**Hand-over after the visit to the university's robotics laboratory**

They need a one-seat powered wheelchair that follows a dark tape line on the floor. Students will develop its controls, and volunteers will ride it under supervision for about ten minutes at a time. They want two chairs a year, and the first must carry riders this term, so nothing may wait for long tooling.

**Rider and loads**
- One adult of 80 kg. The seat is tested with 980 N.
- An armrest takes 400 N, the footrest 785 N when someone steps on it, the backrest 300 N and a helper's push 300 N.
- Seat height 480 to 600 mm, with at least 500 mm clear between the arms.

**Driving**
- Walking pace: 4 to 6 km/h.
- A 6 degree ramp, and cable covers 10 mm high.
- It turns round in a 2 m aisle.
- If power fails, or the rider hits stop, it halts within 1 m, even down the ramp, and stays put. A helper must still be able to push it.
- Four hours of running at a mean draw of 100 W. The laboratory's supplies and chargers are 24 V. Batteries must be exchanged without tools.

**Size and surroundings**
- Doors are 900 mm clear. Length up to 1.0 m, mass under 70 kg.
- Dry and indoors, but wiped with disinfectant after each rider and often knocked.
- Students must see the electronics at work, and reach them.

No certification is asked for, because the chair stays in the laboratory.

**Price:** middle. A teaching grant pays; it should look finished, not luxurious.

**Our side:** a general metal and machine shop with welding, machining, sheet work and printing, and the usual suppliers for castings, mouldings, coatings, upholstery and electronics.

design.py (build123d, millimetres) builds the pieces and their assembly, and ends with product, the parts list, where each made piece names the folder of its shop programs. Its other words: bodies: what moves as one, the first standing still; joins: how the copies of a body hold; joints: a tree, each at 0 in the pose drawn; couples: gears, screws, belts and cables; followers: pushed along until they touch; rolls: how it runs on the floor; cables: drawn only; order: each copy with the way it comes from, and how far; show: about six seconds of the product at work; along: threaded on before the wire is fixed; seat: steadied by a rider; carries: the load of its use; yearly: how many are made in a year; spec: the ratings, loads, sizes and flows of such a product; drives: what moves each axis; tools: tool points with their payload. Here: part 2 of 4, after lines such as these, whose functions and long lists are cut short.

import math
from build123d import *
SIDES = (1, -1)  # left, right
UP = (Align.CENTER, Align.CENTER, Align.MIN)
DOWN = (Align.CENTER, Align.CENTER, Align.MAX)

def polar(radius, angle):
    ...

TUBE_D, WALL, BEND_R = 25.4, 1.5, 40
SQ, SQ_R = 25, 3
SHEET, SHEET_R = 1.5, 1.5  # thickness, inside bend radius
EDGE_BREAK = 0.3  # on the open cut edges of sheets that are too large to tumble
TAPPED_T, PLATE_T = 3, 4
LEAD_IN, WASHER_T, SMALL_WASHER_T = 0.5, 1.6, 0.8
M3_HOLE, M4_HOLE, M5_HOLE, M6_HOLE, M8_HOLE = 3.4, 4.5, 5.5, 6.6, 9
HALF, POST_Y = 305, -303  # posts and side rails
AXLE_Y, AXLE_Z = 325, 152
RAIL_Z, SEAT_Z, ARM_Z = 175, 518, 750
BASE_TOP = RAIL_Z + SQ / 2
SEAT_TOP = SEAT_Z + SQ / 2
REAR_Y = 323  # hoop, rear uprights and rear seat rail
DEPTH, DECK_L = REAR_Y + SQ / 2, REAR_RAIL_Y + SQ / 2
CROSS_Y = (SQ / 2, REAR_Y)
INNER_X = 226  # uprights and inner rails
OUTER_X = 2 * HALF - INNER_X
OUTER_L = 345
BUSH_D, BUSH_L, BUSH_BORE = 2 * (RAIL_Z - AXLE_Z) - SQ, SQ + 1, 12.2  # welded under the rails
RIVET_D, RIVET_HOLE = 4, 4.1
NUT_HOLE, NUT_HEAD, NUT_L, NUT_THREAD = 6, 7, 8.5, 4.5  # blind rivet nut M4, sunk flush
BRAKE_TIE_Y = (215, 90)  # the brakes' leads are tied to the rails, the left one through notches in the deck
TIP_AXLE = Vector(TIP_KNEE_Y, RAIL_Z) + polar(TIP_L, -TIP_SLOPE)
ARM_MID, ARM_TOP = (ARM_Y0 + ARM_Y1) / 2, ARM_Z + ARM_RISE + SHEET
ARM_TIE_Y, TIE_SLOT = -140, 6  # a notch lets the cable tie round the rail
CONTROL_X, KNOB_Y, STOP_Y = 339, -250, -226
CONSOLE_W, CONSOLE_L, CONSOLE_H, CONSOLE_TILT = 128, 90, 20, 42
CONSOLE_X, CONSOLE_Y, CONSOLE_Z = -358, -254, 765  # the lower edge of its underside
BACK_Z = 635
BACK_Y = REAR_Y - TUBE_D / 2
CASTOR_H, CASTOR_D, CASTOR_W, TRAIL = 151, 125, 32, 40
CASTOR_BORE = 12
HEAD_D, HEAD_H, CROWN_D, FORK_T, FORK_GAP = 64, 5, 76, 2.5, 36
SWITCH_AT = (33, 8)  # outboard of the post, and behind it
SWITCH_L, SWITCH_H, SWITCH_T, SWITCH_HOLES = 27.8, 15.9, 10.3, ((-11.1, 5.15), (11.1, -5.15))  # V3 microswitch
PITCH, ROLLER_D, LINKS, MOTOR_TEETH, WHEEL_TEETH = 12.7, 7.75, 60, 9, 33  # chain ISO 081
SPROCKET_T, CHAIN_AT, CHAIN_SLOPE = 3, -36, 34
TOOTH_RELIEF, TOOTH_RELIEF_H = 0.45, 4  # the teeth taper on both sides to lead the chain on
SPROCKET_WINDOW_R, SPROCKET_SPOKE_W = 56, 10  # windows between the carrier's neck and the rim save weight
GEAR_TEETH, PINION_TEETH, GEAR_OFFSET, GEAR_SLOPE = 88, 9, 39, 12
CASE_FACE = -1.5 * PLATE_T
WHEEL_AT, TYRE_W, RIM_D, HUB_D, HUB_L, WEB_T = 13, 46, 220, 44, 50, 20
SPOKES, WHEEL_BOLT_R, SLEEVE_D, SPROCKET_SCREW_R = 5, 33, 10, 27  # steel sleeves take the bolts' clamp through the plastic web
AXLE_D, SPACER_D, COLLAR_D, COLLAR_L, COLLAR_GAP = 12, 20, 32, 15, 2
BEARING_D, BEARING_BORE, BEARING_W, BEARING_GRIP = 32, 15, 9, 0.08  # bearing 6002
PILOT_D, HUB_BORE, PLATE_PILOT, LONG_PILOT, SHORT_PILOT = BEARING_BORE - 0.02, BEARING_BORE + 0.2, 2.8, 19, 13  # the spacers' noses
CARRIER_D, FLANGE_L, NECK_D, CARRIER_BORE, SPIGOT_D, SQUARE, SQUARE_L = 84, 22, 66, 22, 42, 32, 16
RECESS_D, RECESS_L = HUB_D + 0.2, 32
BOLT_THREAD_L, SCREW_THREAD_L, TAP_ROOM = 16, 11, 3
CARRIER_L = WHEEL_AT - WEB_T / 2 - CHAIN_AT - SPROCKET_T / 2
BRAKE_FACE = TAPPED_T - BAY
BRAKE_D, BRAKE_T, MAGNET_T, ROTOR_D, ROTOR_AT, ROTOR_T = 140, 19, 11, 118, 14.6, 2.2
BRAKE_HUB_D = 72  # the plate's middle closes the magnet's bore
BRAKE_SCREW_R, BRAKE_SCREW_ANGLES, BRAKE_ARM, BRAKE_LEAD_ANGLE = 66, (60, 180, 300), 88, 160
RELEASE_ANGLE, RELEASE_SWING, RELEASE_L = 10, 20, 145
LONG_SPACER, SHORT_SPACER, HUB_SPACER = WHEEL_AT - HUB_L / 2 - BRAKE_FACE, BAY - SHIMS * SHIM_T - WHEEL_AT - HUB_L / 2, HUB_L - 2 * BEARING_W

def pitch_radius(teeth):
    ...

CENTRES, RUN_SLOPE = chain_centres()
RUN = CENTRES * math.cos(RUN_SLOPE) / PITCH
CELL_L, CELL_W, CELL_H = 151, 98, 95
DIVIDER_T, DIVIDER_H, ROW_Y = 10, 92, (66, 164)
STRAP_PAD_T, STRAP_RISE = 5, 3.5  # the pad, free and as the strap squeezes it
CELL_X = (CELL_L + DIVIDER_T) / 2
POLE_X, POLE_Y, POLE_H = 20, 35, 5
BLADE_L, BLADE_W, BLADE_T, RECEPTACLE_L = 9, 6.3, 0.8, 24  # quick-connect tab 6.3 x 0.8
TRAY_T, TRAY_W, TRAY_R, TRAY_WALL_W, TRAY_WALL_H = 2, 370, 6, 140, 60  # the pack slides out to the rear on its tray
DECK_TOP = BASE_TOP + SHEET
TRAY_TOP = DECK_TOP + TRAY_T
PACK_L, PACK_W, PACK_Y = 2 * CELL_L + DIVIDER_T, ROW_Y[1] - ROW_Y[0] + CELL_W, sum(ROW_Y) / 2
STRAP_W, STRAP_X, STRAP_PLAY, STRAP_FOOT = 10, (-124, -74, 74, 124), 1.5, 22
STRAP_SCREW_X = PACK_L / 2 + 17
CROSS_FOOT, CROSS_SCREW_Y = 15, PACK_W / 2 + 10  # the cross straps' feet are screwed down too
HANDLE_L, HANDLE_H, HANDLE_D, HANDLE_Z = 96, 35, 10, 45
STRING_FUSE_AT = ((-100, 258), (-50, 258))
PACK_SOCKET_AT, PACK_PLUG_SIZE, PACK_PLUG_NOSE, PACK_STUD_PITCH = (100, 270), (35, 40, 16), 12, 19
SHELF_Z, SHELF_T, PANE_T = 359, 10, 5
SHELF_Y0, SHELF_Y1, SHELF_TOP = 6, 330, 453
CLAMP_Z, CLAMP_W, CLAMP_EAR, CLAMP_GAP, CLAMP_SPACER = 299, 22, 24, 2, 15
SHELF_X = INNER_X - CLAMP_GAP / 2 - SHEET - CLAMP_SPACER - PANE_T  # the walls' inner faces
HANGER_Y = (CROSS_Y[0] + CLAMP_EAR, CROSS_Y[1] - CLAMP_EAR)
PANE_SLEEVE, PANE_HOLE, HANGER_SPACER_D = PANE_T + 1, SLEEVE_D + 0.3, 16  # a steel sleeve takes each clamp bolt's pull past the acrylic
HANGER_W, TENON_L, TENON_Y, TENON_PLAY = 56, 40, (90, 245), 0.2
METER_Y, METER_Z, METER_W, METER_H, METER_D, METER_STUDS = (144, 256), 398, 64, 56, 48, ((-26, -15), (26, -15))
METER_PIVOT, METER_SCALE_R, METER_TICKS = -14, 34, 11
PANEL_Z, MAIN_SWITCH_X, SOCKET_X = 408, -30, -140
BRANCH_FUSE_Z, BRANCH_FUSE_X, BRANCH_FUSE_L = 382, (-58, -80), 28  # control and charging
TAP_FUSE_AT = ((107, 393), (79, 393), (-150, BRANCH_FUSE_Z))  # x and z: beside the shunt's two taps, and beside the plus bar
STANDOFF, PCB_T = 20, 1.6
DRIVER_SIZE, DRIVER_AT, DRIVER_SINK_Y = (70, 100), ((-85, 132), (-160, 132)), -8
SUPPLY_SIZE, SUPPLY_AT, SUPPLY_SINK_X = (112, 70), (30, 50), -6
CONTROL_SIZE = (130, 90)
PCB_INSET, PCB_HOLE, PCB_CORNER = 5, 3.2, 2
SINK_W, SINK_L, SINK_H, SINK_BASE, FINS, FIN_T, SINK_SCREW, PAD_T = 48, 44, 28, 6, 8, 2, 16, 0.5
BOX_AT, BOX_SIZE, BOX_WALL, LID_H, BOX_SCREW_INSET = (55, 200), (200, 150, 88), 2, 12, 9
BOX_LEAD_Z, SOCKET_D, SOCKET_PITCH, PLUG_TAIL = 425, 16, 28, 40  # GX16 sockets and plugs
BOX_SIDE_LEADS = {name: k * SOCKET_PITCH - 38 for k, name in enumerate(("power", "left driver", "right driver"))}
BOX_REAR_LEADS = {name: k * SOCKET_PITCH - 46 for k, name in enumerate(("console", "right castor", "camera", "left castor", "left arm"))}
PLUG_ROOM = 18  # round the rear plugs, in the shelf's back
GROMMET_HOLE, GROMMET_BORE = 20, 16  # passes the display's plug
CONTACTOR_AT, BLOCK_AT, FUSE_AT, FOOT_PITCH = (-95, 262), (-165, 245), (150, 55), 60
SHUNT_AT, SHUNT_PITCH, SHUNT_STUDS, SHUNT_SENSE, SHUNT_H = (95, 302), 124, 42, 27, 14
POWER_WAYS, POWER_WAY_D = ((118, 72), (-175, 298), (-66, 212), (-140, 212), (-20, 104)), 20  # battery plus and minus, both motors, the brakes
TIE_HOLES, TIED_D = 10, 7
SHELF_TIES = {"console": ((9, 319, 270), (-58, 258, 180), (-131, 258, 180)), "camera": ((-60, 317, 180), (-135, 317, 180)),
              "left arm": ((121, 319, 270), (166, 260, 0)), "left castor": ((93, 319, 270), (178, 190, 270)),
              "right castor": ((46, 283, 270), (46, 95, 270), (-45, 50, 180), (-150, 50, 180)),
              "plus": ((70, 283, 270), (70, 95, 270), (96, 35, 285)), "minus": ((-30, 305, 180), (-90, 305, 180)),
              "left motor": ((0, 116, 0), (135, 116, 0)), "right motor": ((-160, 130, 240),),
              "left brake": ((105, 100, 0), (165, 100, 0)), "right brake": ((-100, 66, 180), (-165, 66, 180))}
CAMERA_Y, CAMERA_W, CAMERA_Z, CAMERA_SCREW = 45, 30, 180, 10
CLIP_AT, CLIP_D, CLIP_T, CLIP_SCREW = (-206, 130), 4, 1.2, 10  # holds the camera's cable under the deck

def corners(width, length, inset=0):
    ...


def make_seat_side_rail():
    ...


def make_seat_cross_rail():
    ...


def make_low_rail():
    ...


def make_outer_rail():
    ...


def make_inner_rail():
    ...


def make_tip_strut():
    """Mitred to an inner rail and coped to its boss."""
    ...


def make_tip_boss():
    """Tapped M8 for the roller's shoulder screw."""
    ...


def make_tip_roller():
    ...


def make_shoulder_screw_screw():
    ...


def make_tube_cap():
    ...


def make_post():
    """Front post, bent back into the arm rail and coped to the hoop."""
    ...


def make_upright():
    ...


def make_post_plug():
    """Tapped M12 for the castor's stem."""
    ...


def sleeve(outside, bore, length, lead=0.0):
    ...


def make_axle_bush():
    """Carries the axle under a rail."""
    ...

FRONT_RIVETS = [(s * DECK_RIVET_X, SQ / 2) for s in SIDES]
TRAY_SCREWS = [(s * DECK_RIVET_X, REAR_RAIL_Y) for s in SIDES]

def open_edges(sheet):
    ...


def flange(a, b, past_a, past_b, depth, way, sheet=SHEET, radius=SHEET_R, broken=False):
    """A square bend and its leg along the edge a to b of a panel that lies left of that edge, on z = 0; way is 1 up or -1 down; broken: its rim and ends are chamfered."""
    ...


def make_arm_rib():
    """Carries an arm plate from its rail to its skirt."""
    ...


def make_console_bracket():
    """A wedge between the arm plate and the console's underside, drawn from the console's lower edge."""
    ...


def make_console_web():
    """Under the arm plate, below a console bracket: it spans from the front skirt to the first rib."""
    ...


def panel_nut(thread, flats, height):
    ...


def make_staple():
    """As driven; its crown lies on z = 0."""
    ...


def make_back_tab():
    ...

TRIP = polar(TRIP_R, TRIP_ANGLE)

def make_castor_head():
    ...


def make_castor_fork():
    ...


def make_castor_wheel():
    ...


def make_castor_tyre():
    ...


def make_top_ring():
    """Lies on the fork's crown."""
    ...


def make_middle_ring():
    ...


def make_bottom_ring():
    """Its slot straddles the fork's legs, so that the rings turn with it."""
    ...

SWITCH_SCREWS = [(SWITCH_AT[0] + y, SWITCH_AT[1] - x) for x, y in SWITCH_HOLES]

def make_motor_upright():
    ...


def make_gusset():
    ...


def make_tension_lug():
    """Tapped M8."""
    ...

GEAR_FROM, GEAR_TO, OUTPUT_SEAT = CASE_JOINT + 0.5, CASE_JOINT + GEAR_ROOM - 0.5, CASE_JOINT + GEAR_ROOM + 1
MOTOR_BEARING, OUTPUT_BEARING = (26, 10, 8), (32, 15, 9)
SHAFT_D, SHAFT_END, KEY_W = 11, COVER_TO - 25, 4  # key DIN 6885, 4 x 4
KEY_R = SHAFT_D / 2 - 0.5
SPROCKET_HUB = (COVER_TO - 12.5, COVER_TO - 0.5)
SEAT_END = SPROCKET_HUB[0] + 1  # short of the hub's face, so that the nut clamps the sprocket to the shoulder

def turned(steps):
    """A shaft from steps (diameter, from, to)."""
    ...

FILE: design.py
def make_output_shaft():
    gear = 2 * GEAR_OFFSET * GEAR_TEETH / (PINION_TEETH + GEAR_TEETH)
    with BuildPart() as shaft:
        add(turned([(8, SHAFT_END, SEAT_END), (SHAFT_D - 0.04, SEAT_END, SPROCKET_HUB[1]), (OUTPUT_BEARING[1] - 0.04, SPROCKET_HUB[1], OUTPUT_SEAT - 0.1),
                    (MOTOR_BEARING[1] - 0.04, OUTPUT_SEAT - 0.1, OUTPUT_SEAT + MOTOR_BEARING[2] - 0.5), (gear - 0.4, GEAR_FROM, GEAR_TO)]))
        with Locations((KEY_R, 0, SEAT_END)):
            Box(KEY_W, KEY_W, SPROCKET_HUB[1] - SEAT_END, align=UP)
    return shaft.part


def tip_radius(teeth):
    return pitch_radius(teeth) + 0.5 * PITCH * (1 - 1.6 / teeth) - ROLLER_D / 2 + 0.6


def sprocket_outline(teeth):
    """ISO 606 tooth form, with a gap on +x."""
    pitch_r, seat, flank = pitch_radius(teeth), 0.505 * ROLLER_D + 0.1, 0.12 * ROLLER_D * (teeth + 2)
    half = math.radians(65 - 45 / teeth)
    tip_r = tip_radius(teeth)
    joint = Vector(pitch_r - seat * math.cos(half), seat * math.sin(half))
    centre = Vector(pitch_r - (seat + flank) * math.cos(half), (seat + flank) * math.sin(half))
    spread = math.degrees(math.acos((centre.length ** 2 + tip_r ** 2 - flank ** 2) / (2 * centre.length * tip_r)))
    tip = (centre.normalized() * tip_r).rotate(Axis.Z, -spread)
    waist = centre + ((joint + tip) / 2 - centre).normalized() * flank
    low = lambda p: Vector(p.X, -p.Y)
    with BuildSketch() as outline:
        with BuildLine():
            for k in range(teeth):
                turn = lambda p, more=0: p.rotate(Axis.Z, (k + more) * 360 / teeth)
                ThreePointArc(turn(low(tip)), turn(low(waist)), turn(low(joint)))
                ThreePointArc(turn(low(joint)), turn(Vector(pitch_r - seat, 0)), turn(joint))
                ThreePointArc(turn(joint), turn(waist), turn(tip))
                Line(turn(tip), turn(low(tip), 1))
        make_face()
    return outline.sketch


def make_motor_sprocket():
    with BuildPart() as sprocket:
        extrude(Plane.XY.offset(CHAIN_AT - SPROCKET_T / 2) * sprocket_outline(MOTOR_TEETH), amount=SPROCKET_T)
        with Locations((0, 0, SPROCKET_HUB[0])):
            Cylinder(10, SPROCKET_HUB[1] - SPROCKET_HUB[0], align=UP)
        Hole(SHAFT_D / 2)
        with Locations((KEY_R, 0, SPROCKET_HUB[0])):
            Box(KEY_W + 0.6, KEY_W, SPROCKET_HUB[1] - SPROCKET_HUB[0], align=UP, mode=Mode.SUBTRACT)
    return sprocket.part


def wheel_sprocket_blank():
    with BuildSketch() as windows:
        Circle(SPROCKET_WINDOW_R)
        Circle(NECK_D / 2, mode=Mode.SUBTRACT)
        with PolarLocations(SPROCKET_WINDOW_R, SPOKES):
            Rectangle(SPROCKET_WINDOW_R, SPROCKET_SPOKE_W, mode=Mode.SUBTRACT)
        fillet(windows.vertices(), SPROCKET_T)
    with BuildSketch() as blank:
        add(sprocket_outline(WHEEL_TEETH))
        add(windows.sketch, mode=Mode.SUBTRACT)
        Circle(SPIGOT_D / 2 + 0.1, mode=Mode.SUBTRACT)
        with PolarLocations(SPROCKET_SCREW_R, SPOKES):
            Circle(M5_HOLE / 2, mode=Mode.SUBTRACT)
    return blank.sketch


RELIEF_FROM, RELIEF_TO = tip_radius(WHEEL_TEETH) - TOOTH_RELIEF_H, tip_radius(WHEEL_TEETH) + 0.2
TOOTH_SIDES = [(RELIEF_FROM, 0), (RELIEF_TO, TOOTH_RELIEF), (RELIEF_TO, SPROCKET_T - TOOTH_RELIEF), (RELIEF_FROM, SPROCKET_T)]


def make_wheel_sprocket():
    with BuildPart() as sprocket:
        extrude(wheel_sprocket_blank(), amount=SPROCKET_T)
        with BuildSketch(Plane.XZ):
            Polygon((0, 0), *TOOTH_SIDES, (0, SPROCKET_T), align=None)
        revolve(axis=Axis.Z, mode=Mode.INTERSECT)
    return sprocket.part


def chain_pins():
    """Clockwise from the top of the motor's sprocket, which is at the origin; the wheel's lies on +x."""
    small, large, slope = pitch_radius(MOTOR_TEETH), pitch_radius(WHEEL_TEETH), math.degrees(RUN_SLOPE)
    wrap = WHEEL_TEETH * (0.5 - slope / 180)
    hub, pins = Vector(CENTRES, 0), []
    for k in range(LINKS):
        if k < RUN:
            pins.append(polar(small, 90 - slope) + polar(k * PITCH, -slope))
        elif k < RUN + wrap:
            pins.append(hub + polar(large, 90 - slope - (k - RUN) * 360 / WHEEL_TEETH))
        elif k < 2 * RUN + wrap:
            pins.append(hub + polar(large, slope - 90) - polar((k - RUN - wrap) * PITCH, slope))
        else:
            pins.append(polar(small, slope - 90 - (k - 2 * RUN - wrap) * 360 / MOTOR_TEETH))
    return pins


def make_chain():
    pins = chain_pins()
    links = list(zip(pins, pins[1:] + pins[:1]))
    with BuildPart() as chain:
        with Locations(*pins):
            Cylinder(ROLLER_D / 2, 3.4)
            Cylinder(1.8, 9.6)
        for first, inside in ((0, 1.7), (1, 2.9)):  # inner plates, outer plates
            with BuildSketch(Plane.XY.offset(inside), Plane.XY.offset(-inside - 1)):
                for a, b in links[first::2]:
                    SlotCenterPoint((a + b) / 2, b, 9.4)
            extrude(amount=1)
    return chain.part


WHEEL_BOLTS, SPROCKET_SCREWS = [[polar(radius, k * 360 / SPOKES) for k in range(SPOKES)] for radius in (WHEEL_BOLT_R, SPROCKET_SCREW_R)]
NOSE_L = SPROCKET_T + SQUARE_L


def drive_square(play=0):
    with BuildSketch() as square:
        Rectangle(SQUARE + play, SQUARE + play)
        Circle((SPIGOT_D + play) / 2, mode=Mode.INTERSECT)
    return square.sketch


def make_sprocket_carrier():
    """Centred on the wheel's hub and tapped M6 for its bolts; the sprocket sits on its spigot at z = 0, on five M5, and its square turns the brake's rotor."""
    with BuildPart() as carrier:
        add(turned([(SPIGOT_D, -NOSE_L, 0), (NECK_D, 0, CARRIER_L - FLANGE_L), (CARRIER_D, CARRIER_L - FLANGE_L, CARRIER_L)]))
        Hole(CARRIER_BORE / 2)
        with Locations((0, 0, CARRIER_L)):
            Cylinder(RECESS_D / 2, RECESS_L, align=DOWN, mode=Mode.SUBTRACT)
        rims = carrier.edges().filter_by(GeomType.CIRCLE).group_by(Axis.Z)
        chamfer(rims[0] + rims[-1] + [rims[k].sort_by(SortBy.RADIUS)[-1] for k in (1, 3)], LEAD_IN)
        with BuildSketch(Plane.XY.offset(-SPROCKET_T)):
            Circle(NECK_D / 2)
            Rectangle(SQUARE, SQUARE, mode=Mode.SUBTRACT)
        extrude(amount=-SQUARE_L, mode=Mode.SUBTRACT)
        for places, z, way, size, core, depth in ((WHEEL_BOLTS, CARRIER_L, DOWN, 6, 5, BOLT_THREAD_L), (SPROCKET_SCREWS, 0, UP, 5, 4.2, SCREW_THREAD_L)):
            with Locations((0, 0, z)), Locations(*places):
                Cylinder(size / 2, depth, align=way, mode=Mode.SUBTRACT)
                Cylinder(core / 2, depth + TAP_ROOM, align=way, mode=Mode.SUBTRACT)
    return carrier.part


def make_wheel_centre():
    rim = RIM_D / 2
    half = [(HUB_D / 2, HUB_L / 2), (HUB_D / 2, WEB_T / 2), (44, WEB_T / 2), (52, 5), (rim - 16, 5), (rim - 8, 20), (rim, 20)]
    with BuildPart() as centre:
        with BuildSketch(Plane.XZ):
            Polygon((0, HUB_L / 2), *half, *[(r, -z) for r, z in half[::-1]], (0, -HUB_L / 2), align=None)
        revolve(axis=Axis.Z)
        with BuildSketch(mode=Mode.PRIVATE) as window:
            Polygon((48, 0), (84, -30), (92, 0), (84, 30), align=None)
            fillet(window.vertices(), 9)
        with BuildSketch():
            with PolarLocations(0, SPOKES, start_angle=180 / SPOKES):
                add(window.sketch)
        extrude(amount=WEB_T, both=True, mode=Mode.SUBTRACT)
        with PolarLocations((44 + rim - 10) / 2, SPOKES):
            Box(rim - 52, 10, WEB_T - 2)  # a rib on each spoke
        Hole(BEARING_D / 2 - 3)
        with Locations((0, 0, (HUB_L - BEARING_W) / 2), (0, 0, (BEARING_W - HUB_L) / 2)):
            Cylinder((BEARING_D - BEARING_GRIP) / 2, BEARING_W, mode=Mode.SUBTRACT)
        ends = centre.edges().filter_by(GeomType.CIRCLE).group_by(Axis.Z)
        chamfer(ends[0] + ends[-1], 2 * LEAD_IN)
        with Locations(*WHEEL_BOLTS):
            Hole((SLEEVE_D - BEARING_GRIP) / 2)
    return centre.part


def make_tyre():
    blocks = 30
    with BuildPart() as tyre:
        with BuildSketch(Plane.XZ) as section:
            with Locations((RIM_D / 2, 0)):
                Rectangle(AXLE_Z - 6 - RIM_D / 2, TYRE_W - 2, align=(Align.MIN, Align.CENTER))
            fillet(section.vertices().group_by(Axis.X)[-1], 16)
            with Locations((AXLE_Z - 8, 0)):
                Rectangle(8, 5, align=(Align.MIN, Align.CENTER))  # the running rib
        revolve(axis=Axis.Z)
        with BuildPart(mode=Mode.PRIVATE) as block:
            with BuildSketch(Plane.XZ):
                Polygon((128, 4), (AXLE_Z - 0.6, 4), (AXLE_Z - 2.5, 15), (AXLE_Z - 10, TYRE_W / 2), (128, TYRE_W / 2), align=None)
            extrude(amount=8, both=True)
        with PolarLocations(0, blocks):
            add(block.part)
        with PolarLocations(0, blocks, start_angle=180 / blocks):
            add(block.part, rotation=(180, 0, 0))
    return tyre.part


def piloted_spacer(steps):
    with BuildPart() as spacer:
        add(turned(steps))
        Hole(BUSH_BORE / 2)
        ends = spacer.edges().filter_by(GeomType.CIRCLE).group_by(Axis.Z)
        chamfer(ends[0] + ends[-1], LEAD_IN)
    return spacer.part


def make_long_spacer():
    """One nose centres the brake plate, which its shoulder clamps; the other passes a bearing and centres the hub spacer."""
    return piloted_spacer([(PILOT_D, -PLATE_PILOT, 0), (SPACER_D, 0, LONG_SPACER), (PILOT_D, LONG_SPACER, LONG_SPACER + LONG_PILOT)])


COLLAR_TO = SHORT_SPACER - COLLAR_GAP
COLLAR_FROM = COLLAR_TO - COLLAR_L


def make_short_spacer():
    """Its collar shields the bearing."""
    return piloted_spacer([(SPACER_D, 0, SHORT_SPACER), (COLLAR_D, COLLAR_FROM, COLLAR_TO), (PILOT_D, SHORT_SPACER, SHORT_SPACER + SHORT_PILOT)])


def make_hub_spacer():
    return sleeve(SPACER_D, HUB_BORE, HUB_SPACER, LEAD_IN)


# ---------------------------------------------------------------- brakes, drawn about the axle with the rear on +x

BRAKE_SCREWS, BRAKE_ANCHOR = [polar(BRAKE_SCREW_R, a) for a in BRAKE_SCREW_ANGLES], (-BRAKE_ARM, 0)
BRAKE_OUTLET = Rotation(0, 0, BRAKE_LEAD_ANGLE) * Pos(BRAKE_D / 2 + 3, 0, MAGNET_T / 2)


def make_brake_plate():
    """Tapped M4 for the brake, and M5 for the screw that ties it to the lug."""
    with BuildPart() as plate:
        with BuildSketch():
            Circle(BRAKE_HUB_D / 2)
            for end in BRAKE_SCREWS:
                SlotCenterPoint(end / 2, end, 16)
            SlotCenterPoint(Vector(BRAKE_ANCHOR) / 2, BRAKE_ANCHOR, 22)
            Circle(BEARING_BORE / 2 + 0.1, mode=Mode.SUBTRACT)
            with Locations(*BRAKE_SCREWS):
                Circle(4 / 2, mode=Mode.SUBTRACT)
            with Locations(BRAKE_ANCHOR):
                Circle(5 / 2, mode=Mode.SUBTRACT)
        extrude(amount=TAPPED_T)
    return plate.part


def make_brake_lug():
    """Welded under a rail, flush with the axle's bush; its slot takes up the frame's scatter."""
    with BuildPart() as lug:
        with BuildSketch() as outline:
            with Locations((0, BUSH_D / 2)):
                Rectangle(30, BUSH_D, align=(Align.CENTER, Align.MAX))
            fillet(outline.vertices().group_by(Axis.Y)[0], 6)
            SlotCenterToCenter(3, M5_HOLE, mode=Mode.SUBTRACT)
        extrude(amount=PLATE_T)
    return lug.part


def make_brake_body():
    """Magnet, springs, armature and cover as one; the cover closes round the carrier's square, and keeps the chain's oil from the lining.
    A block on the rim holds the lever's switch and the lead's outlet."""
    with BuildPart() as body:
        Cylinder(BRAKE_D / 2, BRAKE_T, align=UP)
        Hole(SPIGOT_D / 2 + 1)
        Cylinder(NECK_D / 2 + 1, ROTOR_AT, align=UP, mode=Mode.SUBTRACT)
        with Locations((0, 0, ROTOR_AT - 0.1)):
            Cylinder(ROTOR_D / 2 + 1, ROTOR_T + 0.2, align=UP, mode=Mode.SUBTRACT)
        with Locations(*BRAKE_SCREWS):
            Hole(M4_HOLE / 2)
            with Locations((0, 0, MAGNET_T)):
                Cylinder(4.5, BRAKE_T, align=UP, mode=Mode.SUBTRACT)
        with Locations(Location(polar(BRAKE_D / 2, RELEASE_ANGLE + RELEASE_SWING / 2) + Vector(0, 0, MAGNET_T / 2), (0, 0, RELEASE_ANGLE + RELEASE_SWING / 2))):
            Box(20, 36, 3, mode=Mode.SUBTRACT)  # the lever's slot
        with Locations(BRAKE_OUTLET):
            Box(14, 22, MAGNET_T)
    return body.part


def make_brake_rotor():
    with BuildPart() as rotor:
        with BuildSketch(Plane.XY.offset(ROTOR_AT)):
            Circle(ROTOR_D / 2)
            add(drive_square(0.2), mode=Mode.SUBTRACT)
        extrude(amount=ROTOR_T)
    return rotor.part


def make_brake_lever():
    """Lifted, it cams the brake open and stays there, so that the chair can be pushed."""
    root = BRAKE_D / 2 - 6
    with BuildPart() as lever:
        with Locations(Location((0, 0, MAGNET_T / 2), (0, 0, RELEASE_ANGLE))):
            with Locations(((root + RELEASE_L) / 2, 0)):
                Box(RELEASE_L - root, 12, 2.8)
            with Locations((RELEASE_L - 14, 0)):
                Box(30, 15, 7)  # grip
    return lever.part


# ---------------------------------------------------------------- batteries

POLE_AT = POLE_X - CELL_X
BLADES = [Pos(POLE_AT, s * POLE_Y, CELL_H + POLE_H - BLADE_T / 2) for s in (-1, 1)]
ALONG = (Align.MIN, Align.CENTER, Align.CENTER)


def make_battery():
    """Sealed lead block with two 6.3 mm blades at its -x end; plus is at -y."""
    with BuildPart() as cell:
        with BuildSketch():
            RectangleRounded(CELL_L - 1, CELL_W - 1, 2)
        extrude(amount=CELL_H - 12)
        with BuildSketch(Plane.XY.offset(CELL_H)):
            RectangleRounded(CELL_L, CELL_W, 2)
        extrude(amount=-12)
        chamfer(cell.edges().group_by(Axis.Z)[-1], 1.5)
        with Locations((POLE_AT, -POLE_Y, CELL_H), (POLE_AT, POLE_Y, CELL_H)):
            Box(10, 10, 2, align=UP)
            Box(BLADE_T, BLADE_W, POLE_H, align=UP)
        with Locations(*BLADES):
            Box(BLADE_L, BLADE_W, BLADE_T, align=ALONG)
    return cell.part


def make_receptacle():
    """Fully insulated push-on terminal, drawn from its blade's root."""
    with BuildPart() as terminal:
        with Locations((1, 0)):
            Box(RECEPTACLE_L / 2, 9, 4.4, align=ALONG)
        with BuildSketch(Plane.YZ.offset(RECEPTACLE_L / 2)):
            Circle(6.5 / 2)
        extrude(amount=RECEPTACLE_L / 2)
        Box(BLADE_L + 0.5, BLADE_W, BLADE_T - 0.04, align=ALONG, mode=Mode.SUBTRACT)
    return terminal.part


def make_strap_pad():
    """Foam under a long strap."""
    with BuildPart() as pad:
        with BuildSketch():
            RectangleRounded(PACK_L - STRAP_W, STRAP_W, 1)
        extrude(amount=STRAP_PAD_T)
    return pad.part


def make_battery_divider():
    with BuildPart() as divider:
        with BuildSketch():
            RectangleRounded(PACK_W, DIVIDER_H, 2)
        extrude(amount=DIVIDER_T)
    return divider.part


def strap(points):
    """Strip with broken edges, bent along a centre line in the XZ plane."""
    with BuildPart() as part:
        with BuildLine(Plane.XZ) as path:
            FilletPolyline(*points, radius=SHEET_R + SHEET / 2)
        start = path.wires()[0]
        with BuildSketch(Plane(start @ 0, x_dir=(0, 1, 0), z_dir=start % 0)) as section:
            Rectangle(STRAP_W, SHEET)
            chamfer(section.vertices(), EDGE_BREAK)
        sweep(path=start)
    return part.part


def hat_line(span, underside, foot):
    """A strap's centre line over the blocks, with a foot at each end."""
    x, top = span / 2 + STRAP_PLAY / 2 + SHEET / 2, CELL_H + underside + SHEET / 2
    return [(-x - foot, SHEET / 2), (-x, SHEET / 2), (-x, top), (x, top), (x, SHEET / 2), (x + foot, SHEET / 2)]


CROSS_STRAP_LINE, LONG_STRAP_LINE = hat_line(PACK_W, STRAP_RISE + SHEET, CROSS_FOOT), hat_line(PACK_L, STRAP_RISE, STRAP_FOOT)


def hat_strap(line, hole, hole_x):
    with BuildPart() as part:
        add(strap(line))
        with Locations((-hole_x, 0), (hole_x, 0)):
            Hole(hole / 2)
    return part.part


def make_cross_strap():
    return hat_strap(CROSS_STRAP_LINE, M3_HOLE, CROSS_SCREW_Y)


def make_long_strap():
    return hat_strap(LONG_STRAP_LINE, M5_HOLE, STRAP_SCREW_X)


CROSS_STUDS = [(x, PACK_Y + s * CROSS_SCREW_Y) for x in STRAP_X for s in SIDES]
STRAP_STUDS = [(s * STRAP_SCREW_X, y) for y in ROW_Y for s in SIDES]
HOLDER_STUDS = [(x, y + s * FOOT_PITCH / 2) for x, y in STRING_FUSE_AT for s in SIDES]
SOCKET_STUDS = [(PACK_SOCKET_AT[0] + s * PACK_STUD_PITCH / 2, PACK_SOCKET_AT[1] - 4) for s in SIDES]
TRAY_STUDS = {5: STRAP_STUDS, 4: HOLDER_STUDS, 3: SOCKET_STUDS + CROSS_STUDS}  # flush clinch studs, so that the tray slides
TRAY_WALL_Y = DECK_L + 2 * TRAY_T  # its outer face


def tray_floor():
    """Two slots in its front edge find the deck's rivet heads."""
    with BuildSketch() as floor:
        Rectangle(TRAY_W, DECK_L, align=(Align.CENTER, Align.MIN))
        fillet(floor.vertices(), TRAY_R)
        for x, y in FRONT_RIVETS:
            SlotCenterPoint((x, 0), (x, y), 9, mode=Mode.SUBTRACT)
        for d, places in (*TRAY_STUDS.items(), (M4_HOLE, TRAY_SCREWS)):
            with Locations(*places):
                Circle(d / 2, mode=Mode.SUBTRACT)
    return floor.sketch


def make_battery_tray():
    """Carries blocks, cage, fuses and socket as one pack."""
    with BuildPart() as tray:
        extrude(tray_floor(), amount=TRAY_T)
        chamfer(open_edges(tray), EDGE_BREAK)
        with BuildPart() as wall:
            add(flange(Vector(TRAY_WALL_W / 2, DECK_L), Vector(-TRAY_WALL_W / 2, DECK_L), 0, 0, TRAY_WALL_H, 1, TRAY_T, TRAY_T))
            fillet(wall.edges().filter_by(Axis.Y).group_by(Axis.Z)[-1], TRAY_R)
            chamfer(wall.edges().filter_by(Axis.X).group_by(Axis.Z)[-1], EDGE_BREAK)  # it runs on round the corners and down both ends
            with Locations((0, DECK_L)):
                Box(TRAY_WALL_W, TRAY_T, TRAY_T, align=(Align.CENTER, Align.MAX, Align.MIN))  # the root of the bend
        with Locations(*[Location((s * HANDLE_L / 2, TRAY_WALL_Y, HANDLE_Z), (-90, 0, 0)) for s in SIDES]):
            Hole(M4_HOLE / 2, TRAY_T)
    return tray.part


def make_pack_handle():
    """Bow handle, tapped M4 in both feet."""
    x, top = HANDLE_L / 2, HANDLE_H - HANDLE_D / 2
    with BuildPart() as handle:
        with BuildLine(Plane.XZ) as path:
            FilletPolyline((-x, 0), (-x, top), (x, top), (x, 0), radius=12)
        with BuildSketch():
            with Locations((-x, 0)):
                Circle(HANDLE_D / 2)
        sweep(path=path.line)
        with Locations((-x, 0), (x, 0)):
            Cylinder(4 / 2, 12, align=UP, mode=Mode.SUBTRACT)
    return handle.part


def make_tray_screw():
    """Knurled thumb screw DIN 464."""
    return turned([(4, -12, 0), (8, 0, 6), (16, 6, 9.5)])


def pack_plug_nose(grip=0):
    width, _, height = PACK_PLUG_SIZE
    with BuildSketch(Plane.XZ) as nose:
        Trapezoid(width - 5 + grip, height - 5 + grip, 75)  # it fits one way only
    return nose.sketch


def make_pack_socket():
    """The pack's half of the battery connector."""
    _, length, height = PACK_PLUG_SIZE
    with BuildPart() as socket:
        Box(*PACK_PLUG_SIZE, align=UP)
        extrude(Pos(0, length / 2, height / 2) * pack_plug_nose(), amount=PACK_PLUG_NOSE, dir=(0, -1, 0), mode=Mode.SUBTRACT)
        with Locations(*[(x - PACK_SOCKET_AT[0], y - PACK_SOCKET_AT[1]) for x, y in SOCKET_STUDS]):
            Hole(M3_HOLE / 2)
    return socket.part


def make_pack_plug():
    """The chair's half, drawn from the socket's mouth."""
    width, length, height = PACK_PLUG_SIZE
    with BuildPart() as plug:
        Box(width, length, height - 1, align=(Align.CENTER, Align.MIN, Align.CENTER))
        extrude(pack_plug_nose(0.04), amount=PACK_PLUG_NOSE - 0.5, dir=(0, -1, 0))
    return plug.part


# ---------------------------------------------------------------- shelf and electrics

def board_screws(size, at):
    return [(at[0] + x, at[1] + y) for x, y in corners(*size, PCB_INSET)]


OPEN_STANDOFFS = [p for at in DRIVER_AT for p in board_screws(DRIVER_SIZE, at)] + board_screws(SUPPLY_SIZE, SUPPLY_AT)
BOX_STANDOFFS = board_screws(CONTROL_SIZE, BOX_AT)
FEET = [(x, y + s * FOOT_PITCH / 2) for x, y in (CONTACTOR_AT, BLOCK_AT, FUSE_AT) for s in SIDES]
FEET += [(SHUNT_AT[0] + s * SHUNT_PITCH / 2, SHUNT_AT[1]) for s in SIDES]

TIE_PLACES = [Location((x, y), heading) for ties in SHELF_TIES.values() for x, y, heading in ties]
TIE_HOLE_PLACES = [(place * Pos(0, s * TIE_HOLES / 2)).position for place in TIE_PLACES for s in SIDES]


def make_shelf_floor():
    with BuildPart() as floor:
        with BuildSketch():
            with Locations((0, SHELF_Y0)):
                Rectangle(2 * SHELF_X, SHELF_Y1 - SHELF_Y0, align=(Align.CENTER, Align.MIN))
            with Locations(*[(0, y) for y in TENON_Y]):
                Rectangle(2 * (SHELF_X + PANE_T), TENON_L)
            for d, places in ((M3_HOLE, OPEN_STANDOFFS + BOX_STANDOFFS), (M4_HOLE, FEET + TIE_HOLE_PLACES), (POWER_WAY_D, POWER_WAYS)):
                with Locations(*places):
                    Circle(d / 2, mode=Mode.SUBTRACT)
        extrude(amount=SHELF_T)
    return floor.part


def shelf_side(meters):
    """Drawn in the chair's y and z: a wall with two legs that hang on the clamps."""
    sill, foot = SHELF_Z - SHELF_T - 12, CLAMP_Z - 16
    with BuildPart() as side:
        with BuildSketch() as outline:
            with Locations((SHELF_Y0, foot)):
                Rectangle(SHELF_Y1 - SHELF_Y0, SHELF_TOP - foot, align=Align.MIN)
            with Locations((SHELF_Y0 + HANGER_W, foot)):
                Rectangle(SHELF_Y1 - SHELF_Y0 - 2 * HANGER_W, sill - foot, align=Align.MIN, mode=Mode.SUBTRACT)
            fillet(outline.vertices(), 5)
            with Locations(*[(y, SHELF_Z - SHELF_T) for y in TENON_Y]):
                Rectangle(TENON_L + TENON_PLAY, SHELF_T + TENON_PLAY, align=(Align.CENTER, Align.MIN), mode=Mode.SUBTRACT)
            with Locations(*[(y, CLAMP_Z) for y in HANGER_Y]):
                Circle(PANE_HOLE / 2, mode=Mode.SUBTRACT)
            for y in meters:
                with Locations((y, METER_Z)):
                    Circle(METER_D / 2 + 0.5, mode=Mode.SUBTRACT)
                    with Locations(*METER_STUDS):
                        Circle(M3_HOLE / 2, mode=Mode.SUBTRACT)
        extrude(amount=PANE_T)
    return side.part


def make_left_shelf_side():
    return shelf_side(METER_Y)


def make_right_shelf_side():
    return shelf_side(())


PANEL_FUSE_AT = [*[(x, BRANCH_FUSE_Z) for x in BRANCH_FUSE_X], *TAP_FUSE_AT]


def make_shelf_back():
    """A notch lets the control box's plugs through."""
    first, *_, last = [BOX_AT[0] + x for x in BOX_REAR_LEADS.values()]
    with BuildPart() as back:
        with BuildSketch():
            with Locations((0, SHELF_Z)):
                Rectangle(2 * SHELF_X, SHELF_TOP - SHELF_Z, align=(Align.CENTER, Align.MIN))
            with Locations(((first + last) / 2, BOX_LEAD_Z - PLUG_ROOM)):
                RectangleRounded(last - first + 2 * PLUG_ROOM, SHELF_TOP - SHELF_Z, 6, align=(Align.CENTER, Align.MIN), mode=Mode.SUBTRACT)
            for x, z, thread in ((MAIN_SWITCH_X, PANEL_Z, 12), (SOCKET_X, PANEL_Z, SOCKET_D), *[(x, z, 12) for x, z in PANEL_FUSE_AT]):
                with Locations((x, z)):
                    Circle(thread / 2 + 0.15, mode=Mode.SUBTRACT)
        extrude(amount=PANE_T)
    return back.part


def make_clamp_half():
    """Half of a two-bolt pipe clamp; it lies on the +x side of the tube."""
    with BuildPart() as half:
        with BuildSketch():
            Circle(TUBE_D / 2 + SHEET)
            with Locations((CLAMP_GAP / 2, 0)):
                Rectangle(SHEET, 2 * CLAMP_EAR + 16, align=(Align.MIN, Align.CENTER))
                Rectangle(TUBE_D, 4 * CLAMP_EAR, align=(Align.MAX, Align.CENTER), mode=Mode.SUBTRACT)
            Circle(TUBE_D / 2, mode=Mode.SUBTRACT)
        extrude(amount=CLAMP_W / 2, both=True)
        with Locations(*[Location((0, s * CLAMP_EAR, 0), (0, 90, 0)) for s in SIDES]):
            Hole(M6_HOLE / 2)
    return half.part

def make_meter():
    """Moving-coil panel meter 85C1; the panel's face is z = 0."""
    with BuildPart() as meter:
        Box(METER_W, METER_H, 4, align=UP)
        with Locations((0, -METER_H / 2)):
            Box(METER_W, 22, 11, align=(Align.CENTER, Align.MIN, Align.MIN))
        with Locations((0, METER_PIVOT, 11)):  # zero screw
            Cylinder(3, 1.5, align=UP)
            with Locations((0, 0, 1.5)):
                Box(6, 0.8, 0.8, align=DOWN, mode=Mode.SUBTRACT)
        Cylinder(METER_D / 2, 26, align=DOWN)
        with Locations(*METER_STUDS):
            Cylinder(3 / 2, 12, align=DOWN)
        with Locations((-12, 0, -26), (12, 0, -26)):
            Cylinder(2.5, 8, align=DOWN)
    return meter.part


def make_meter_window():
    with BuildPart() as window:
        with Locations((0, METER_H / 2, 4)):
            Box(METER_W, METER_H - 22, 7, align=(Align.CENTER, Align.MAX, Align.MIN))
        chamfer(window.edges().group_by(Axis.Z)[-1], 1)
        with Locations((0, METER_PIVOT, 11)), PolarLocations(METER_SCALE_R, METER_TICKS, 45, 90, endpoint=True):
            Box(4, 0.5, 0.3, align=DOWN, mode=Mode.SUBTRACT)
    return window.part


def bare_board(size, holes=()):
    with BuildPart() as board:
        with BuildSketch():
            RectangleRounded(*size, PCB_CORNER)
            with Locations(*corners(*size, PCB_INSET), *holes):
                Circle(PCB_HOLE / 2, mode=Mode.SUBTRACT)
        extrude(amount=PCB_T)
    return board.part


SINK_SCREWS = [(0, s * SINK_SCREW) for s in SIDES]
DRIVER_SINK_SCREWS = [(x, y + DRIVER_SINK_Y) for x, y in SINK_SCREWS]
SUPPLY_SINK_SCREWS = [(x + SUPPLY_SINK_X, y) for x, y in SINK_SCREWS]


def make_driver_board():
    return bare_board(DRIVER_SIZE, DRIVER_SINK_SCREWS)


def make_supply_board():
    return bare_board(SUPPLY_SIZE, SUPPLY_SINK_SCREWS)


def make_control_board():
    return bare_board(CONTROL_SIZE)


def sink_section():
    with BuildSketch() as section:
        Rectangle(SINK_W, SINK_BASE, align=(Align.CENTER, Align.MIN))
        with GridLocations((SINK_W - FIN_T) / (FINS - 1), 0, FINS, 1):
            Rectangle(FIN_T, SINK_H, align=(Align.CENTER, Align.MIN))
    return section.sketch


def make_heat_sink():
    """Tapped M3 between its middle fins."""
    with BuildPart() as sink:
        extrude(Plane.XZ * sink_section(), amount=SINK_L / 2, both=True)
        with Locations(*SINK_SCREWS):
            Hole(3 / 2)
    return sink.part


def make_thermal_pad():
    with BuildPart() as pad:
        with BuildSketch():
            RectangleRounded(SINK_W, SINK_L, 1)
            with Locations(*SINK_SCREWS):
                Circle(M3_HOLE / 2, mode=Mode.SUBTRACT)
        extrude(amount=PAD_T)
    return pad.part


BOX_SCREWS = corners(*BOX_SIZE[:2], BOX_SCREW_INSET)


def box_shell(height, screw, depth):
    """Half of a junction box, open upward, with a pillar in each corner."""
    with BuildPart() as shell:
        with BuildSketch():
            RectangleRounded(*BOX_SIZE[:2], 8)
        extrude(amount=height)
        chamfer(shell.edges().group_by(Axis.Z)[0], 1.5)
        with BuildSketch(Plane.XY.offset(BOX_WALL)):
            RectangleRounded(BOX_SIZE[0] - 2 * BOX_WALL, BOX_SIZE[1] - 2 * BOX_WALL, 8 - BOX_WALL)
            with Locations(*BOX_SCREWS):
                Circle(8, mode=Mode.SUBTRACT)
        extrude(amount=height, mode=Mode.SUBTRACT)
        with Locations((0, 0, height)), Locations(*BOX_SCREWS):
            Cylinder(screw / 2, depth, align=DOWN, mode=Mode.SUBTRACT)
    return shell.part


BOX_SOCKETS = {name: Location((BOX_WALL - BOX_SIZE[0] / 2, y, BOX_LEAD_Z - SHELF_Z), (0, -90, 0)) for name, y in BOX_SIDE_LEADS.items()}
BOX_SOCKETS |= {name: Location((x, BOX_SIZE[1] / 2 - BOX_WALL, BOX_LEAD_Z - SHELF_Z), (-90, 0, 0)) for name, x in BOX_REAR_LEADS.items()}


def make_control_box():
    with BuildPart() as box:
        add(box_shell(BOX_SIZE[2], 4, 12))
        with Locations(*corners(*CONTROL_SIZE, PCB_INSET)):
            Hole(M3_HOLE / 2)
        with Locations(*BOX_SOCKETS.values()):
            Cylinder(SOCKET_D / 2 + 0.1, BOX_WALL, align=UP, mode=Mode.SUBTRACT)
    return box.part


def make_box_lid():
    return box_shell(LID_H, M4_HOLE, LID_H)


SOCKET_FRONT, SOCKET_BACK, SOCKET_BORE = 11.5, -7.5, 13.2
SOCKET_SHELL = [(19, -2.5, 0), (SOCKET_D, SOCKET_BACK, SOCKET_FRONT)]


def make_box_socket():
    """GX16 panel socket; the panel's back is z = 0. Its pins and key are left off"""
    with BuildPart() as socket:
        add(turned(SOCKET_SHELL))
        with Locations((0, 0, 3)):
            Cylinder(SOCKET_BORE / 2, SOCKET_FRONT, align=UP, mode=Mode.SUBTRACT)
    return socket.part


def make_box_plug():
    """GX16 plug with its coupling ring and cable clamp, as screwed onto the socket."""
    with BuildPart() as plug:
        add(turned([(18.5, 5.5, 15), (15, 15, PLUG_TAIL - 7), (11, PLUG_TAIL - 7, PLUG_TAIL)]))
        Cylinder(SOCKET_D / 2, SOCKET_FRONT, align=UP, mode=Mode.SUBTRACT)
        add(turned([(SOCKET_BORE - 0.4, 3.5, SOCKET_FRONT)]))
    return plug.part


def make_grommet():
    with BuildPart() as ring:
        with Locations((0, 0, 1), (0, 0, -SHEET - 1)):
            Cylinder(GROMMET_HOLE / 2 + 2, 2)
        fillet(ring.edges().filter_by(GeomType.CIRCLE), 0.8)
        Cylinder(GROMMET_HOLE / 2, SHEET, align=DOWN)
        Hole(GROMMET_BORE / 2)
        fillet(ring.edges(Select.LAST).filter_by(GeomType.CIRCLE), 0.4)
    return ring.part


def push_in_grommet(hole):
    """Lines a cable's way through the shelf."""
    with BuildPart() as ring:
        Cylinder(hole / 2 + 2, 2, align=UP)
        fillet(ring.edges().sort_by(Axis.Z)[-1], 1)
        Cylinder(hole / 2 + 0.2, SHELF_T, align=DOWN)
        Hole(hole / 2 - 2)
    return ring.part


def footed(width, height, studs):
    """A moulded electric part on two screwed feet, with studs (x, y) on its top."""
    with BuildPart() as unit:
        with BuildSketch():
            RectangleRounded(width, FOOT_PITCH - 14, 3)
        extrude(amount=height)
        with BuildSketch():
            SlotCenterToCenter(FOOT_PITCH, 12, rotation=90)
        extrude(amount=3)
        with Locations((0, -FOOT_PITCH / 2), (0, FOOT_PITCH / 2)):
            Hole(M4_HOLE / 2)
        with Locations((0, 0, height)), Locations(*studs):
            Cylinder(2.5, 7, align=UP)
    return unit.part


CONTACTOR_H, CONTACTOR_STUDS = 48, [(10, 14), (-10, 14), (6, -15), (-6, -15)]  # contact, coil
BLOCK_H, BLOCK_STUDS = 20, [(x, y) for x in (10, -10) for y in (-16, -5, 5, 16)]  # plus bar, minus bar
FUSE_H, FUSE_STUDS = 16, [(0, 18), (0, -18)]


def make_contactor():
    return footed(40, CONTACTOR_H, CONTACTOR_STUDS)


def make_distribution_block():
    return footed(36, BLOCK_H, BLOCK_STUDS)


def make_fuse_holder():
    with BuildPart() as holder:
        add(footed(20, FUSE_H, FUSE_STUDS))
        with Locations((0, 0, FUSE_H)):
            Box(0.94, 24, 12, align=DOWN, mode=Mode.SUBTRACT)
    return holder.part


def make_fuse():
    with BuildPart() as fuse:
        Box(8.8, 29, 21, align=UP)
        fillet(fuse.edges().filter_by(Axis.Y).group_by(Axis.Z)[-1], 2)
        Box(1, 24, 12, align=DOWN)
    return fuse.part


def make_branch_fuse():
    """Panel holder with its screw cap and fuse."""
    with BuildPart() as holder:
        add(turned([(12, 2.5, 11), (15, 0, 2.5), (12, -12, 0), (10.5, -BRANCH_FUSE_L, -12)]))
        chamfer(holder.edges().sort_by(Axis.Z)[-1], 1)
        with Locations((0, 0, -BRANCH_FUSE_L), (0, 5, 4 - BRANCH_FUSE_L)):
            Box(2.8, 0.5, 6, align=DOWN)
    return holder.part


def make_shunt():
    """The ammeter's bar shunt on its base: two studs for the current, two screws for the meter."""
    with BuildPart() as shunt:
        with BuildSketch():
            SlotCenterToCenter(SHUNT_PITCH, 22)
        extrude(amount=3)
        with Locations((0, 0, SHUNT_H - 5)):
            Box(2 * SHUNT_SENSE, 16, 1.5)
        for s in SIDES:
            with Locations((s * (SHUNT_STUDS + SHUNT_SENSE + 4) / 2, 0)):
                Box(SHUNT_STUDS - SHUNT_SENSE + 14, 20, SHUNT_H, align=UP)
            for x, d, height in ((SHUNT_STUDS, 6, 8), (SHUNT_SENSE, 7, 3)):
                with Locations((s * x, 0, SHUNT_H)):
                    Cylinder(d / 2, height, align=UP)
            with Locations((s * SHUNT_PITCH / 2, 0)):
                Hole(M4_HOLE / 2)
    return shunt.part


TOGGLE_PIVOT, TOGGLE_THROW = 11, 20
TOGGLE_STUDS = [(x, y) for x in (-5.5, 5.5) for y in (-10, 10)]  # the drives' pole and the control's, each in and out


def make_toggle_body():
    """Heavy two-pole toggle switch with an M12 bush; the panel's back is z = 0."""
    with BuildPart() as body:
        Box(22, 30, 20, align=DOWN)
        Cylinder(12 / 2, 12, align=UP)
        with Locations((0, 0, TOGGLE_PIVOT)):
            Sphere(3.6, mode=Mode.SUBTRACT)
            Cone(3.4, 6, 3, align=UP, mode=Mode.SUBTRACT)
        with Locations((0, 0, -20)), Locations(*TOGGLE_STUDS):
            Cylinder(2.5, 6, align=DOWN)
    return body.part


def make_toggle_lever():
    with BuildPart() as lever:
        with Locations(Location((0, 0, TOGGLE_PIVOT), (-TOGGLE_THROW / 2, 0, 0))):
            Sphere(3.5)
            Cone(1.8, 2.6, 17, align=UP)
    return lever.part


CHARGE_PINS = [polar(3.8, angle) for angle in (210, 330, 90)]  # plus, minus, inhibit


def make_charge_socket():
    """GX16 panel socket with sunk female contacts; the panel's back is z = 0."""
    with BuildPart() as socket:
        add(turned(SOCKET_SHELL))
        with Locations(*CHARGE_PINS):
            with Locations((0, 0, SOCKET_FRONT)):
                Hole(1.3, 8)
            with Locations((0, 0, SOCKET_BACK)):
                Cylinder(1, 4.5, align=DOWN)
    return socket.part


def make_camera_plate():
    """Tapped M3."""
    with BuildPart() as plate:
        with BuildSketch() as outline:
            with Locations((0, SQ - CAMERA_Y)):
                Rectangle(CAMERA_W, CAMERA_Y - SQ + CAMERA_W / 2, align=(Align.CENTER, Align.MIN))
            fillet(outline.vertices().group_by(Axis.Y)[-1], 3)
            with Locations((-CAMERA_SCREW, 0), (CAMERA_SCREW, 0)):
                Circle(3 / 2, mode=Mode.SUBTRACT)
        extrude(amount=TAPPED_T)
    return plate.part


def make_line_camera():
    """Line-scan module with an M12 lens that looks down."""
    with BuildPart() as camera:
        Box(CAMERA_W, CAMERA_W - 4, 5, align=DOWN)
        Cylinder(13 / 2, 18, align=DOWN)
        with Locations((0, 0, -18)):
            Sphere(4)
        with Locations((-CAMERA_SCREW, 0), (CAMERA_SCREW, 0)):
            Hole(M3_HOLE / 2)
    return camera.part


def make_cable_clip():
    """P-clip as screwed shut, with its cable along y."""
    loop = CLIP_D / 2 + CLIP_T
    with BuildPart() as clip:
        with BuildSketch(Plane.XZ):
            Rectangle(CLIP_SCREW + 5, 2 * CLIP_T, align=Align.MIN)
            with Locations((0, loop)):
                Circle(loop)
                Circle(CLIP_D / 2, mode=Mode.SUBTRACT)
        extrude(amount=5, both=True)
        with Locations((CLIP_SCREW, 0)):
            Hole(4.4 / 2)
    return clip.part


TIE_W, TIE_T, LEAD_D = 3.6, 1.1, 6


def cable_tie(square):
    """Drawn closed round a tube on z, with a cable on its +x side."""
    half = (SQ if square else TUBE_D) / 2
    with BuildPart() as tie:
        for grow, mode in ((TIE_T, Mode.ADD), (0, Mode.SUBTRACT)):
            reach, lead = half + grow, LEAD_D / 2 + grow + 0.3
            with BuildSketch():
                if square:
                    RectangleRounded(2 * reach, 2 * reach, SQ_R + grow)
                else:
                    Circle(reach)
                with Locations((half + LEAD_D / 2 + 0.3, 0)):
                    Circle(lead)
                tip = half + LEAD_D / 2 + 0.6 * lead
                Polygon((half / 2, -0.86 * reach), (tip, -0.8 * lead), (tip, 0.8 * lead), (half / 2, 0.86 * reach), align=None)
            extrude(amount=TIE_W / 2, both=True, mode=mode)
    return tie.part


def make_shelf_tie():
    """Drawn closed through the shelf's floor, whose top is z = 0, round a lead along x."""
    inside = TIED_D + 0.4
    with BuildPart() as tie:
        for grow, mode in ((TIE_T, Mode.ADD), (0, Mode.SUBTRACT)):
            with BuildSketch(Plane.YZ) as loop:
                with Locations((0, grow)):
                    Rectangle(inside + 2 * grow, SHELF_T + TIED_D / 2 + grow, align=(Align.CENTER, Align.MAX))
                fillet(loop.vertices().group_by(Axis.Y)[-1], 0.5 + grow)
                with Locations((0, -SHELF_T - TIED_D / 2)):
                    Circle(inside / 2 + grow)
            extrude(amount=TIE_W / 2, both=True, mode=mode)
    return tie.part


# ---------------------------------------------------------------- standard parts

def screw(d, length, head_d, head_h, kind):
    """kind: "cap", "button" or "hex" (head_d across flats)."""
    with BuildPart() as part:
        if kind == "hex":
            with BuildSketch():
                RegularPolygon(head_d / 2, 6, major_radius=False)
            extrude(amount=head_h)
        else:
            Cylinder(head_d / 2, head_h, align=UP)
            fillet(part.edges().sort_by(Axis.Z)[-1], head_h * (0.1 if kind == "cap" else 0.75))
            with BuildSketch(Plane.XY.offset(head_h)):
                RegularPolygon(d * (0.41 if kind == "cap" else 0.31), 6, major_radius=False)
            extrude(amount=-head_h / 2, mode=Mode.SUBTRACT)
        Cylinder(d / 2, length, align=DOWN)
        chamfer(part.edges().sort_by(Axis.Z)[0], d / 12)
    return part.part


def lock_nut(d, flats, height, collar):
    with BuildPart() as nut:
        add(panel_nut(d, flats, height))
        Cylinder(flats * 0.45, height + collar, align=UP)
        Hole(d / 2)
    return nut.part


def split_washer(outside, bore, thickness):
    """As pressed flat."""
    with BuildPart() as washer:
        add(sleeve(outside, bore, thickness))
        Box(outside, thickness / 2, 2 * thickness, align=(Align.MIN, Align.CENTER, Align.CENTER), mode=Mode.SUBTRACT)
    return washer.part


def rivet_nut(wall):
    """As set in a rail's wall, its head flush with z = 0."""
    sunk = (NUT_HEAD - NUT_HOLE) / 2
    with BuildPart() as nut:
        Cone(NUT_HOLE / 2, NUT_HEAD / 2, sunk, align=DOWN)
        Cylinder(NUT_HOLE / 2, NUT_L, align=DOWN)
        with Locations((0, 0, -wall)):
            Cylinder(8.1 / 2, 1.2, align=DOWN)
        Hole(4 / 2)
        Hole(4.7 / 2, NUT_L - NUT_THREAD)
    return nut.part


def blind_rivet(wall):
    """As set through the deck and a rail's wall."""
    with BuildPart() as rivet:
        Cylinder(8.4 / 2, 1.5, align=UP)
        fillet(rivet.edges().sort_by(Axis.Z)[-1], 1.2)
        Cylinder(RIVET_D / 2, SHEET + wall, align=DOWN)
        with Locations((0, 0, -SHEET - wall)):
            Cone(2.2, 2.9, 5.5 - wall, align=DOWN)
        Hole(1.2)
    return rivet.part


def clinch_stud(d, length):
    """Its head, sunk flush in the sheet's far face at z = 0, is left off."""
    with BuildPart() as stud:
        Cylinder(d / 2, length, align=UP)
        chamfer(stud.edges().sort_by(Axis.Z)[-1], 0.12 * d)
    return stud.part


# ---------------------------------------------------------------- places

def along(origin, z, x=None):
    """A place whose z points along z."""
    return Plane(origin, x_dir=x, z_dir=z).location


def drive(side, at=(0, 0), z=0, turn=0):
    """A place in a drive: at is (y, z) on the chair, and z runs along +x from the side rail."""
    y, height = tuple(at)[:2]
    return Plane.YZ.location * Location((y, height, side * HALF + z), (0, 0, turn))


def castor(side, z=0):
    return Location((side * HALF, POST_Y, CASTOR_H + z), (0, 0, 90))


def handed(side, thickness):
    """Turns a flat piece over for the right side."""
    return Location() if side > 0 else Location((0, 0, thickness), (180, 0, 0))


FLIP = Rotation(180, 0, 0)
AXLE = (AXLE_Y, AXLE_Z)
MOTOR_PHASE = 90 - math.degrees(RUN_SLOPE) - CHAIN_SLOPE
WHEEL_PHASE = MOTOR_PHASE + RUN * 360 / WHEEL_TEETH
WHEEL = [drive(s, AXLE, 0, WHEEL_PHASE) for s in SIDES]
BOLTS, SCREWS = [[w * Pos(at) for w in WHEEL for at in places] for places in (WHEEL_BOLTS, SPROCKET_SCREWS)]
BRAKES = [drive(s, AXLE, BRAKE_FACE) for s in SIDES]
TIPS = [along((s * (INNER_X - BUSH_L / 2), TIP_AXLE.X, TIP_AXLE.Y), (-s, 0, 0)) for s in SIDES]  # on the bosses' inner faces
CASTOR_AXLES = [along((s * HALF, POST_Y + TRAIL, CASTOR_D / 2), (s, 0, 0)) for s in SIDES]
CELLS = [Location((s * CELL_X, y, TRAY_TOP), (0, 0, 90 - 90 * s)) for y in ROW_Y for s in SIDES]
PACK_SOCKET = Pos(*PACK_SOCKET_AT, TRAY_TOP)
PACK_PLUG = PACK_SOCKET * Pos(0, PACK_PLUG_SIZE[1] / 2, PACK_PLUG_SIZE[2] / 2)
HANDLE = along((0, TRAY_WALL_Y, DECK_TOP + HANDLE_Z), (0, 1, 0), (1, 0, 0))
TRIPS = [castor(s) * Pos(TRIP.X, s * TRIP.Y) for s in SIDES]
SWITCH_HEADS = [Pos(s * (HALF + x), POST_Y + y, CASTOR_H + TAPPED_T + SWITCH_T) for s in SIDES for x, y in SWITCH_SCREWS]
SWITCH = [Location((s * (HALF + SWITCH_AT[0]), POST_Y + SWITCH_AT[1], CASTOR_H + TAPPED_T + SWITCH_T / 2), (0, 0, -90)) * handed(s, 0) for s in SIDES]
CONSOLE = Location((CONSOLE_X, CONSOLE_Y, CONSOLE_Z), (-CONSOLE_TILT, 0, 0)) * Pos(0, -CONSOLE_L / 2, 0)
BACK = Plane.XZ.location * Pos(0, BACK_Z, -BACK_Y)
POT = Location((CONTROL_X, KNOB_Y, ARM_TOP - SHEET), (0, 0, 90))
STOP = Pos(CONTROL_X, STOP_Y, ARM_TOP)
RAIL_ENDS = [(OUTER_X, OUTER_L, RAIL_Z), (HALF, DEPTH, SEAT_Z)]
UPRIGHTS = [(s, y) for y in CROSS_Y for s in SIDES]
HANGERS = [(s, y) for y in HANGER_Y for s in SIDES]
CLAMP_EARS = [(s, 2 * tube - y) for tube, y in zip(CROSS_Y, HANGER_Y) for s in SIDES]
PANE_SLEEVES = [along((s * (SHELF_X + PANE_T), y, CLAMP_Z), (-s, 0, 0)) for s, y in HANGERS]
EAR_FACE = CLAMP_GAP / 2 + SHEET
METERS = [Plane.YZ.location * Pos(y, METER_Z, SHELF_X + PANE_T) for y in METER_Y]
TOGGLE, SOCKET = [along((x, SHELF_Y1 - PANE_T, PANEL_Z), (0, 1, 0), (-1, 0, 0)) for x in (MAIN_SWITCH_X, SOCKET_X)]
PANEL_FUSES = [along((x, SHELF_Y1, z), (0, 1, 0), (-1, 0, 0)) for x, z in PANEL_FUSE_AT]
BRANCH_FUSES, TAP_FUSES = PANEL_FUSES[:len(BRANCH_FUSE_X)], PANEL_FUSES[len(BRANCH_FUSE_X):]
CLIP = Pos(*CLIP_AT, BASE_TOP) * FLIP
PCB_Z = SHELF_Z + STANDOFF
SINKS = [Pos(x, y + DRIVER_SINK_Y, PCB_Z) for x, y in DRIVER_AT] + [Pos(SUPPLY_AT[0] + SUPPLY_SINK_X, SUPPLY_AT[1], PCB_Z)]
STANDOFFS = [Pos(x, y, SHELF_Z) for x, y in OPEN_STANDOFFS] + [Pos(x, y, SHELF_Z + BOX_WALL) for x, y in BOX_STANDOFFS]
BOX = Pos(*BOX_AT, SHELF_Z)
TENSION_X = CASE_FACE + PLATE_T / 2


def upright_tie(side, y, z, toward):
    return Location((side * INNER_X, y, z), (0, 0, toward)), f"Upright-{UPRIGHTS.index((side, y)) + 1}"


# Cable ties, each with the tube that it goes round
FOOT_TIE_Z, KNEE_TIE_Z, BRAKE_TIE_Z = BASE_TOP + 10, CLAMP_Z - 24, 235
RAIL_TIES = [(along((s * HALF, y, RAIL_Z), (0, 1, 0), (s, 0, 0)), f"Low rail-{k}") for y in (-112, -228) for k, s in enumerate(SIDES, 1)]
BRAKE_RAILS = ((INNER_X, "Inner rail-1"), (-OUTER_X, "Outer rail-2"))
RAIL_TIES += [(along((x, y, RAIL_Z), (0, 1, 0), (1, 0, 0)), name) for x, name in BRAKE_RAILS for y in BRAKE_TIE_Y]
TUBE_TIES = [upright_tie(s, REAR_Y, SEAT_Z - 100, 90 - 90 * s) for s in SIDES] + [upright_tie(-1, REAR_Y, BRAKE_TIE_Z, 0)]
TUBE_TIES += [upright_tie(s, CROSS_Y[0], BRAKE_TIE_Z, 90) for s in SIDES]
TUBE_TIES += [upright_tie(1, CROSS_Y[0], z, 0) for z in (FOOT_TIE_Z, KNEE_TIE_Z)] + [upright_tie(-1, CROSS_Y[0], FOOT_TIE_Z, -90)]
TUBE_TIES += [(Location((s * HALF, REAR_Y, SEAT_TOP + TIE_W / 2), (0, 0, 90 - 90 * s)), "Push hoop-1") for s in SIDES]
TUBE_TIES += [(along((s * HALF, y, ARM_Z), (0, 1, 0), (0, 0, -1)), f"Post-{k}") for y in (200, ARM_TIE_Y) for k, s in enumerate(SIDES, 1)]

if __name__ == "__main__":
    cap, bush, upright, plug, post = make_tube_cap(), make_axle_bush(), make_upright(), make_post_plug(), make_post()
    seat_side, seat_cross, low, outer, inner = make_seat_side_rail(), make_seat_cross_rail(), make_low_rail(), make_outer_rail(), make_inner_rail()
    motor_upright, gusset, lug, back_tab, console_bracket = make_motor_upright(), make_gusset(), make_tension_lug(), make_back_tab(), make_console_bracket()
    arm_rib, console_web = make_arm_rib(), make_console_web()
    tip_strut, tip_boss, tip_roller, tip_screw = make_tip_strut(), make_tip_boss(), make_tip_roller(), make_shoulder_screw_screw()
    head, fork, castor_wheel, castor_tyre = make_castor_head(), make_castor_fork(), make_castor_wheel(), make_castor_tyre()
    castor_sleeve, staple = sleeve(CASTOR_BORE - 0.15, 8.2, FORK_GAP), make_staple()
    top_ring, middle_ring, bottom_ring = make_top_ring(), make_middle_ring(), make_bottom_ring()
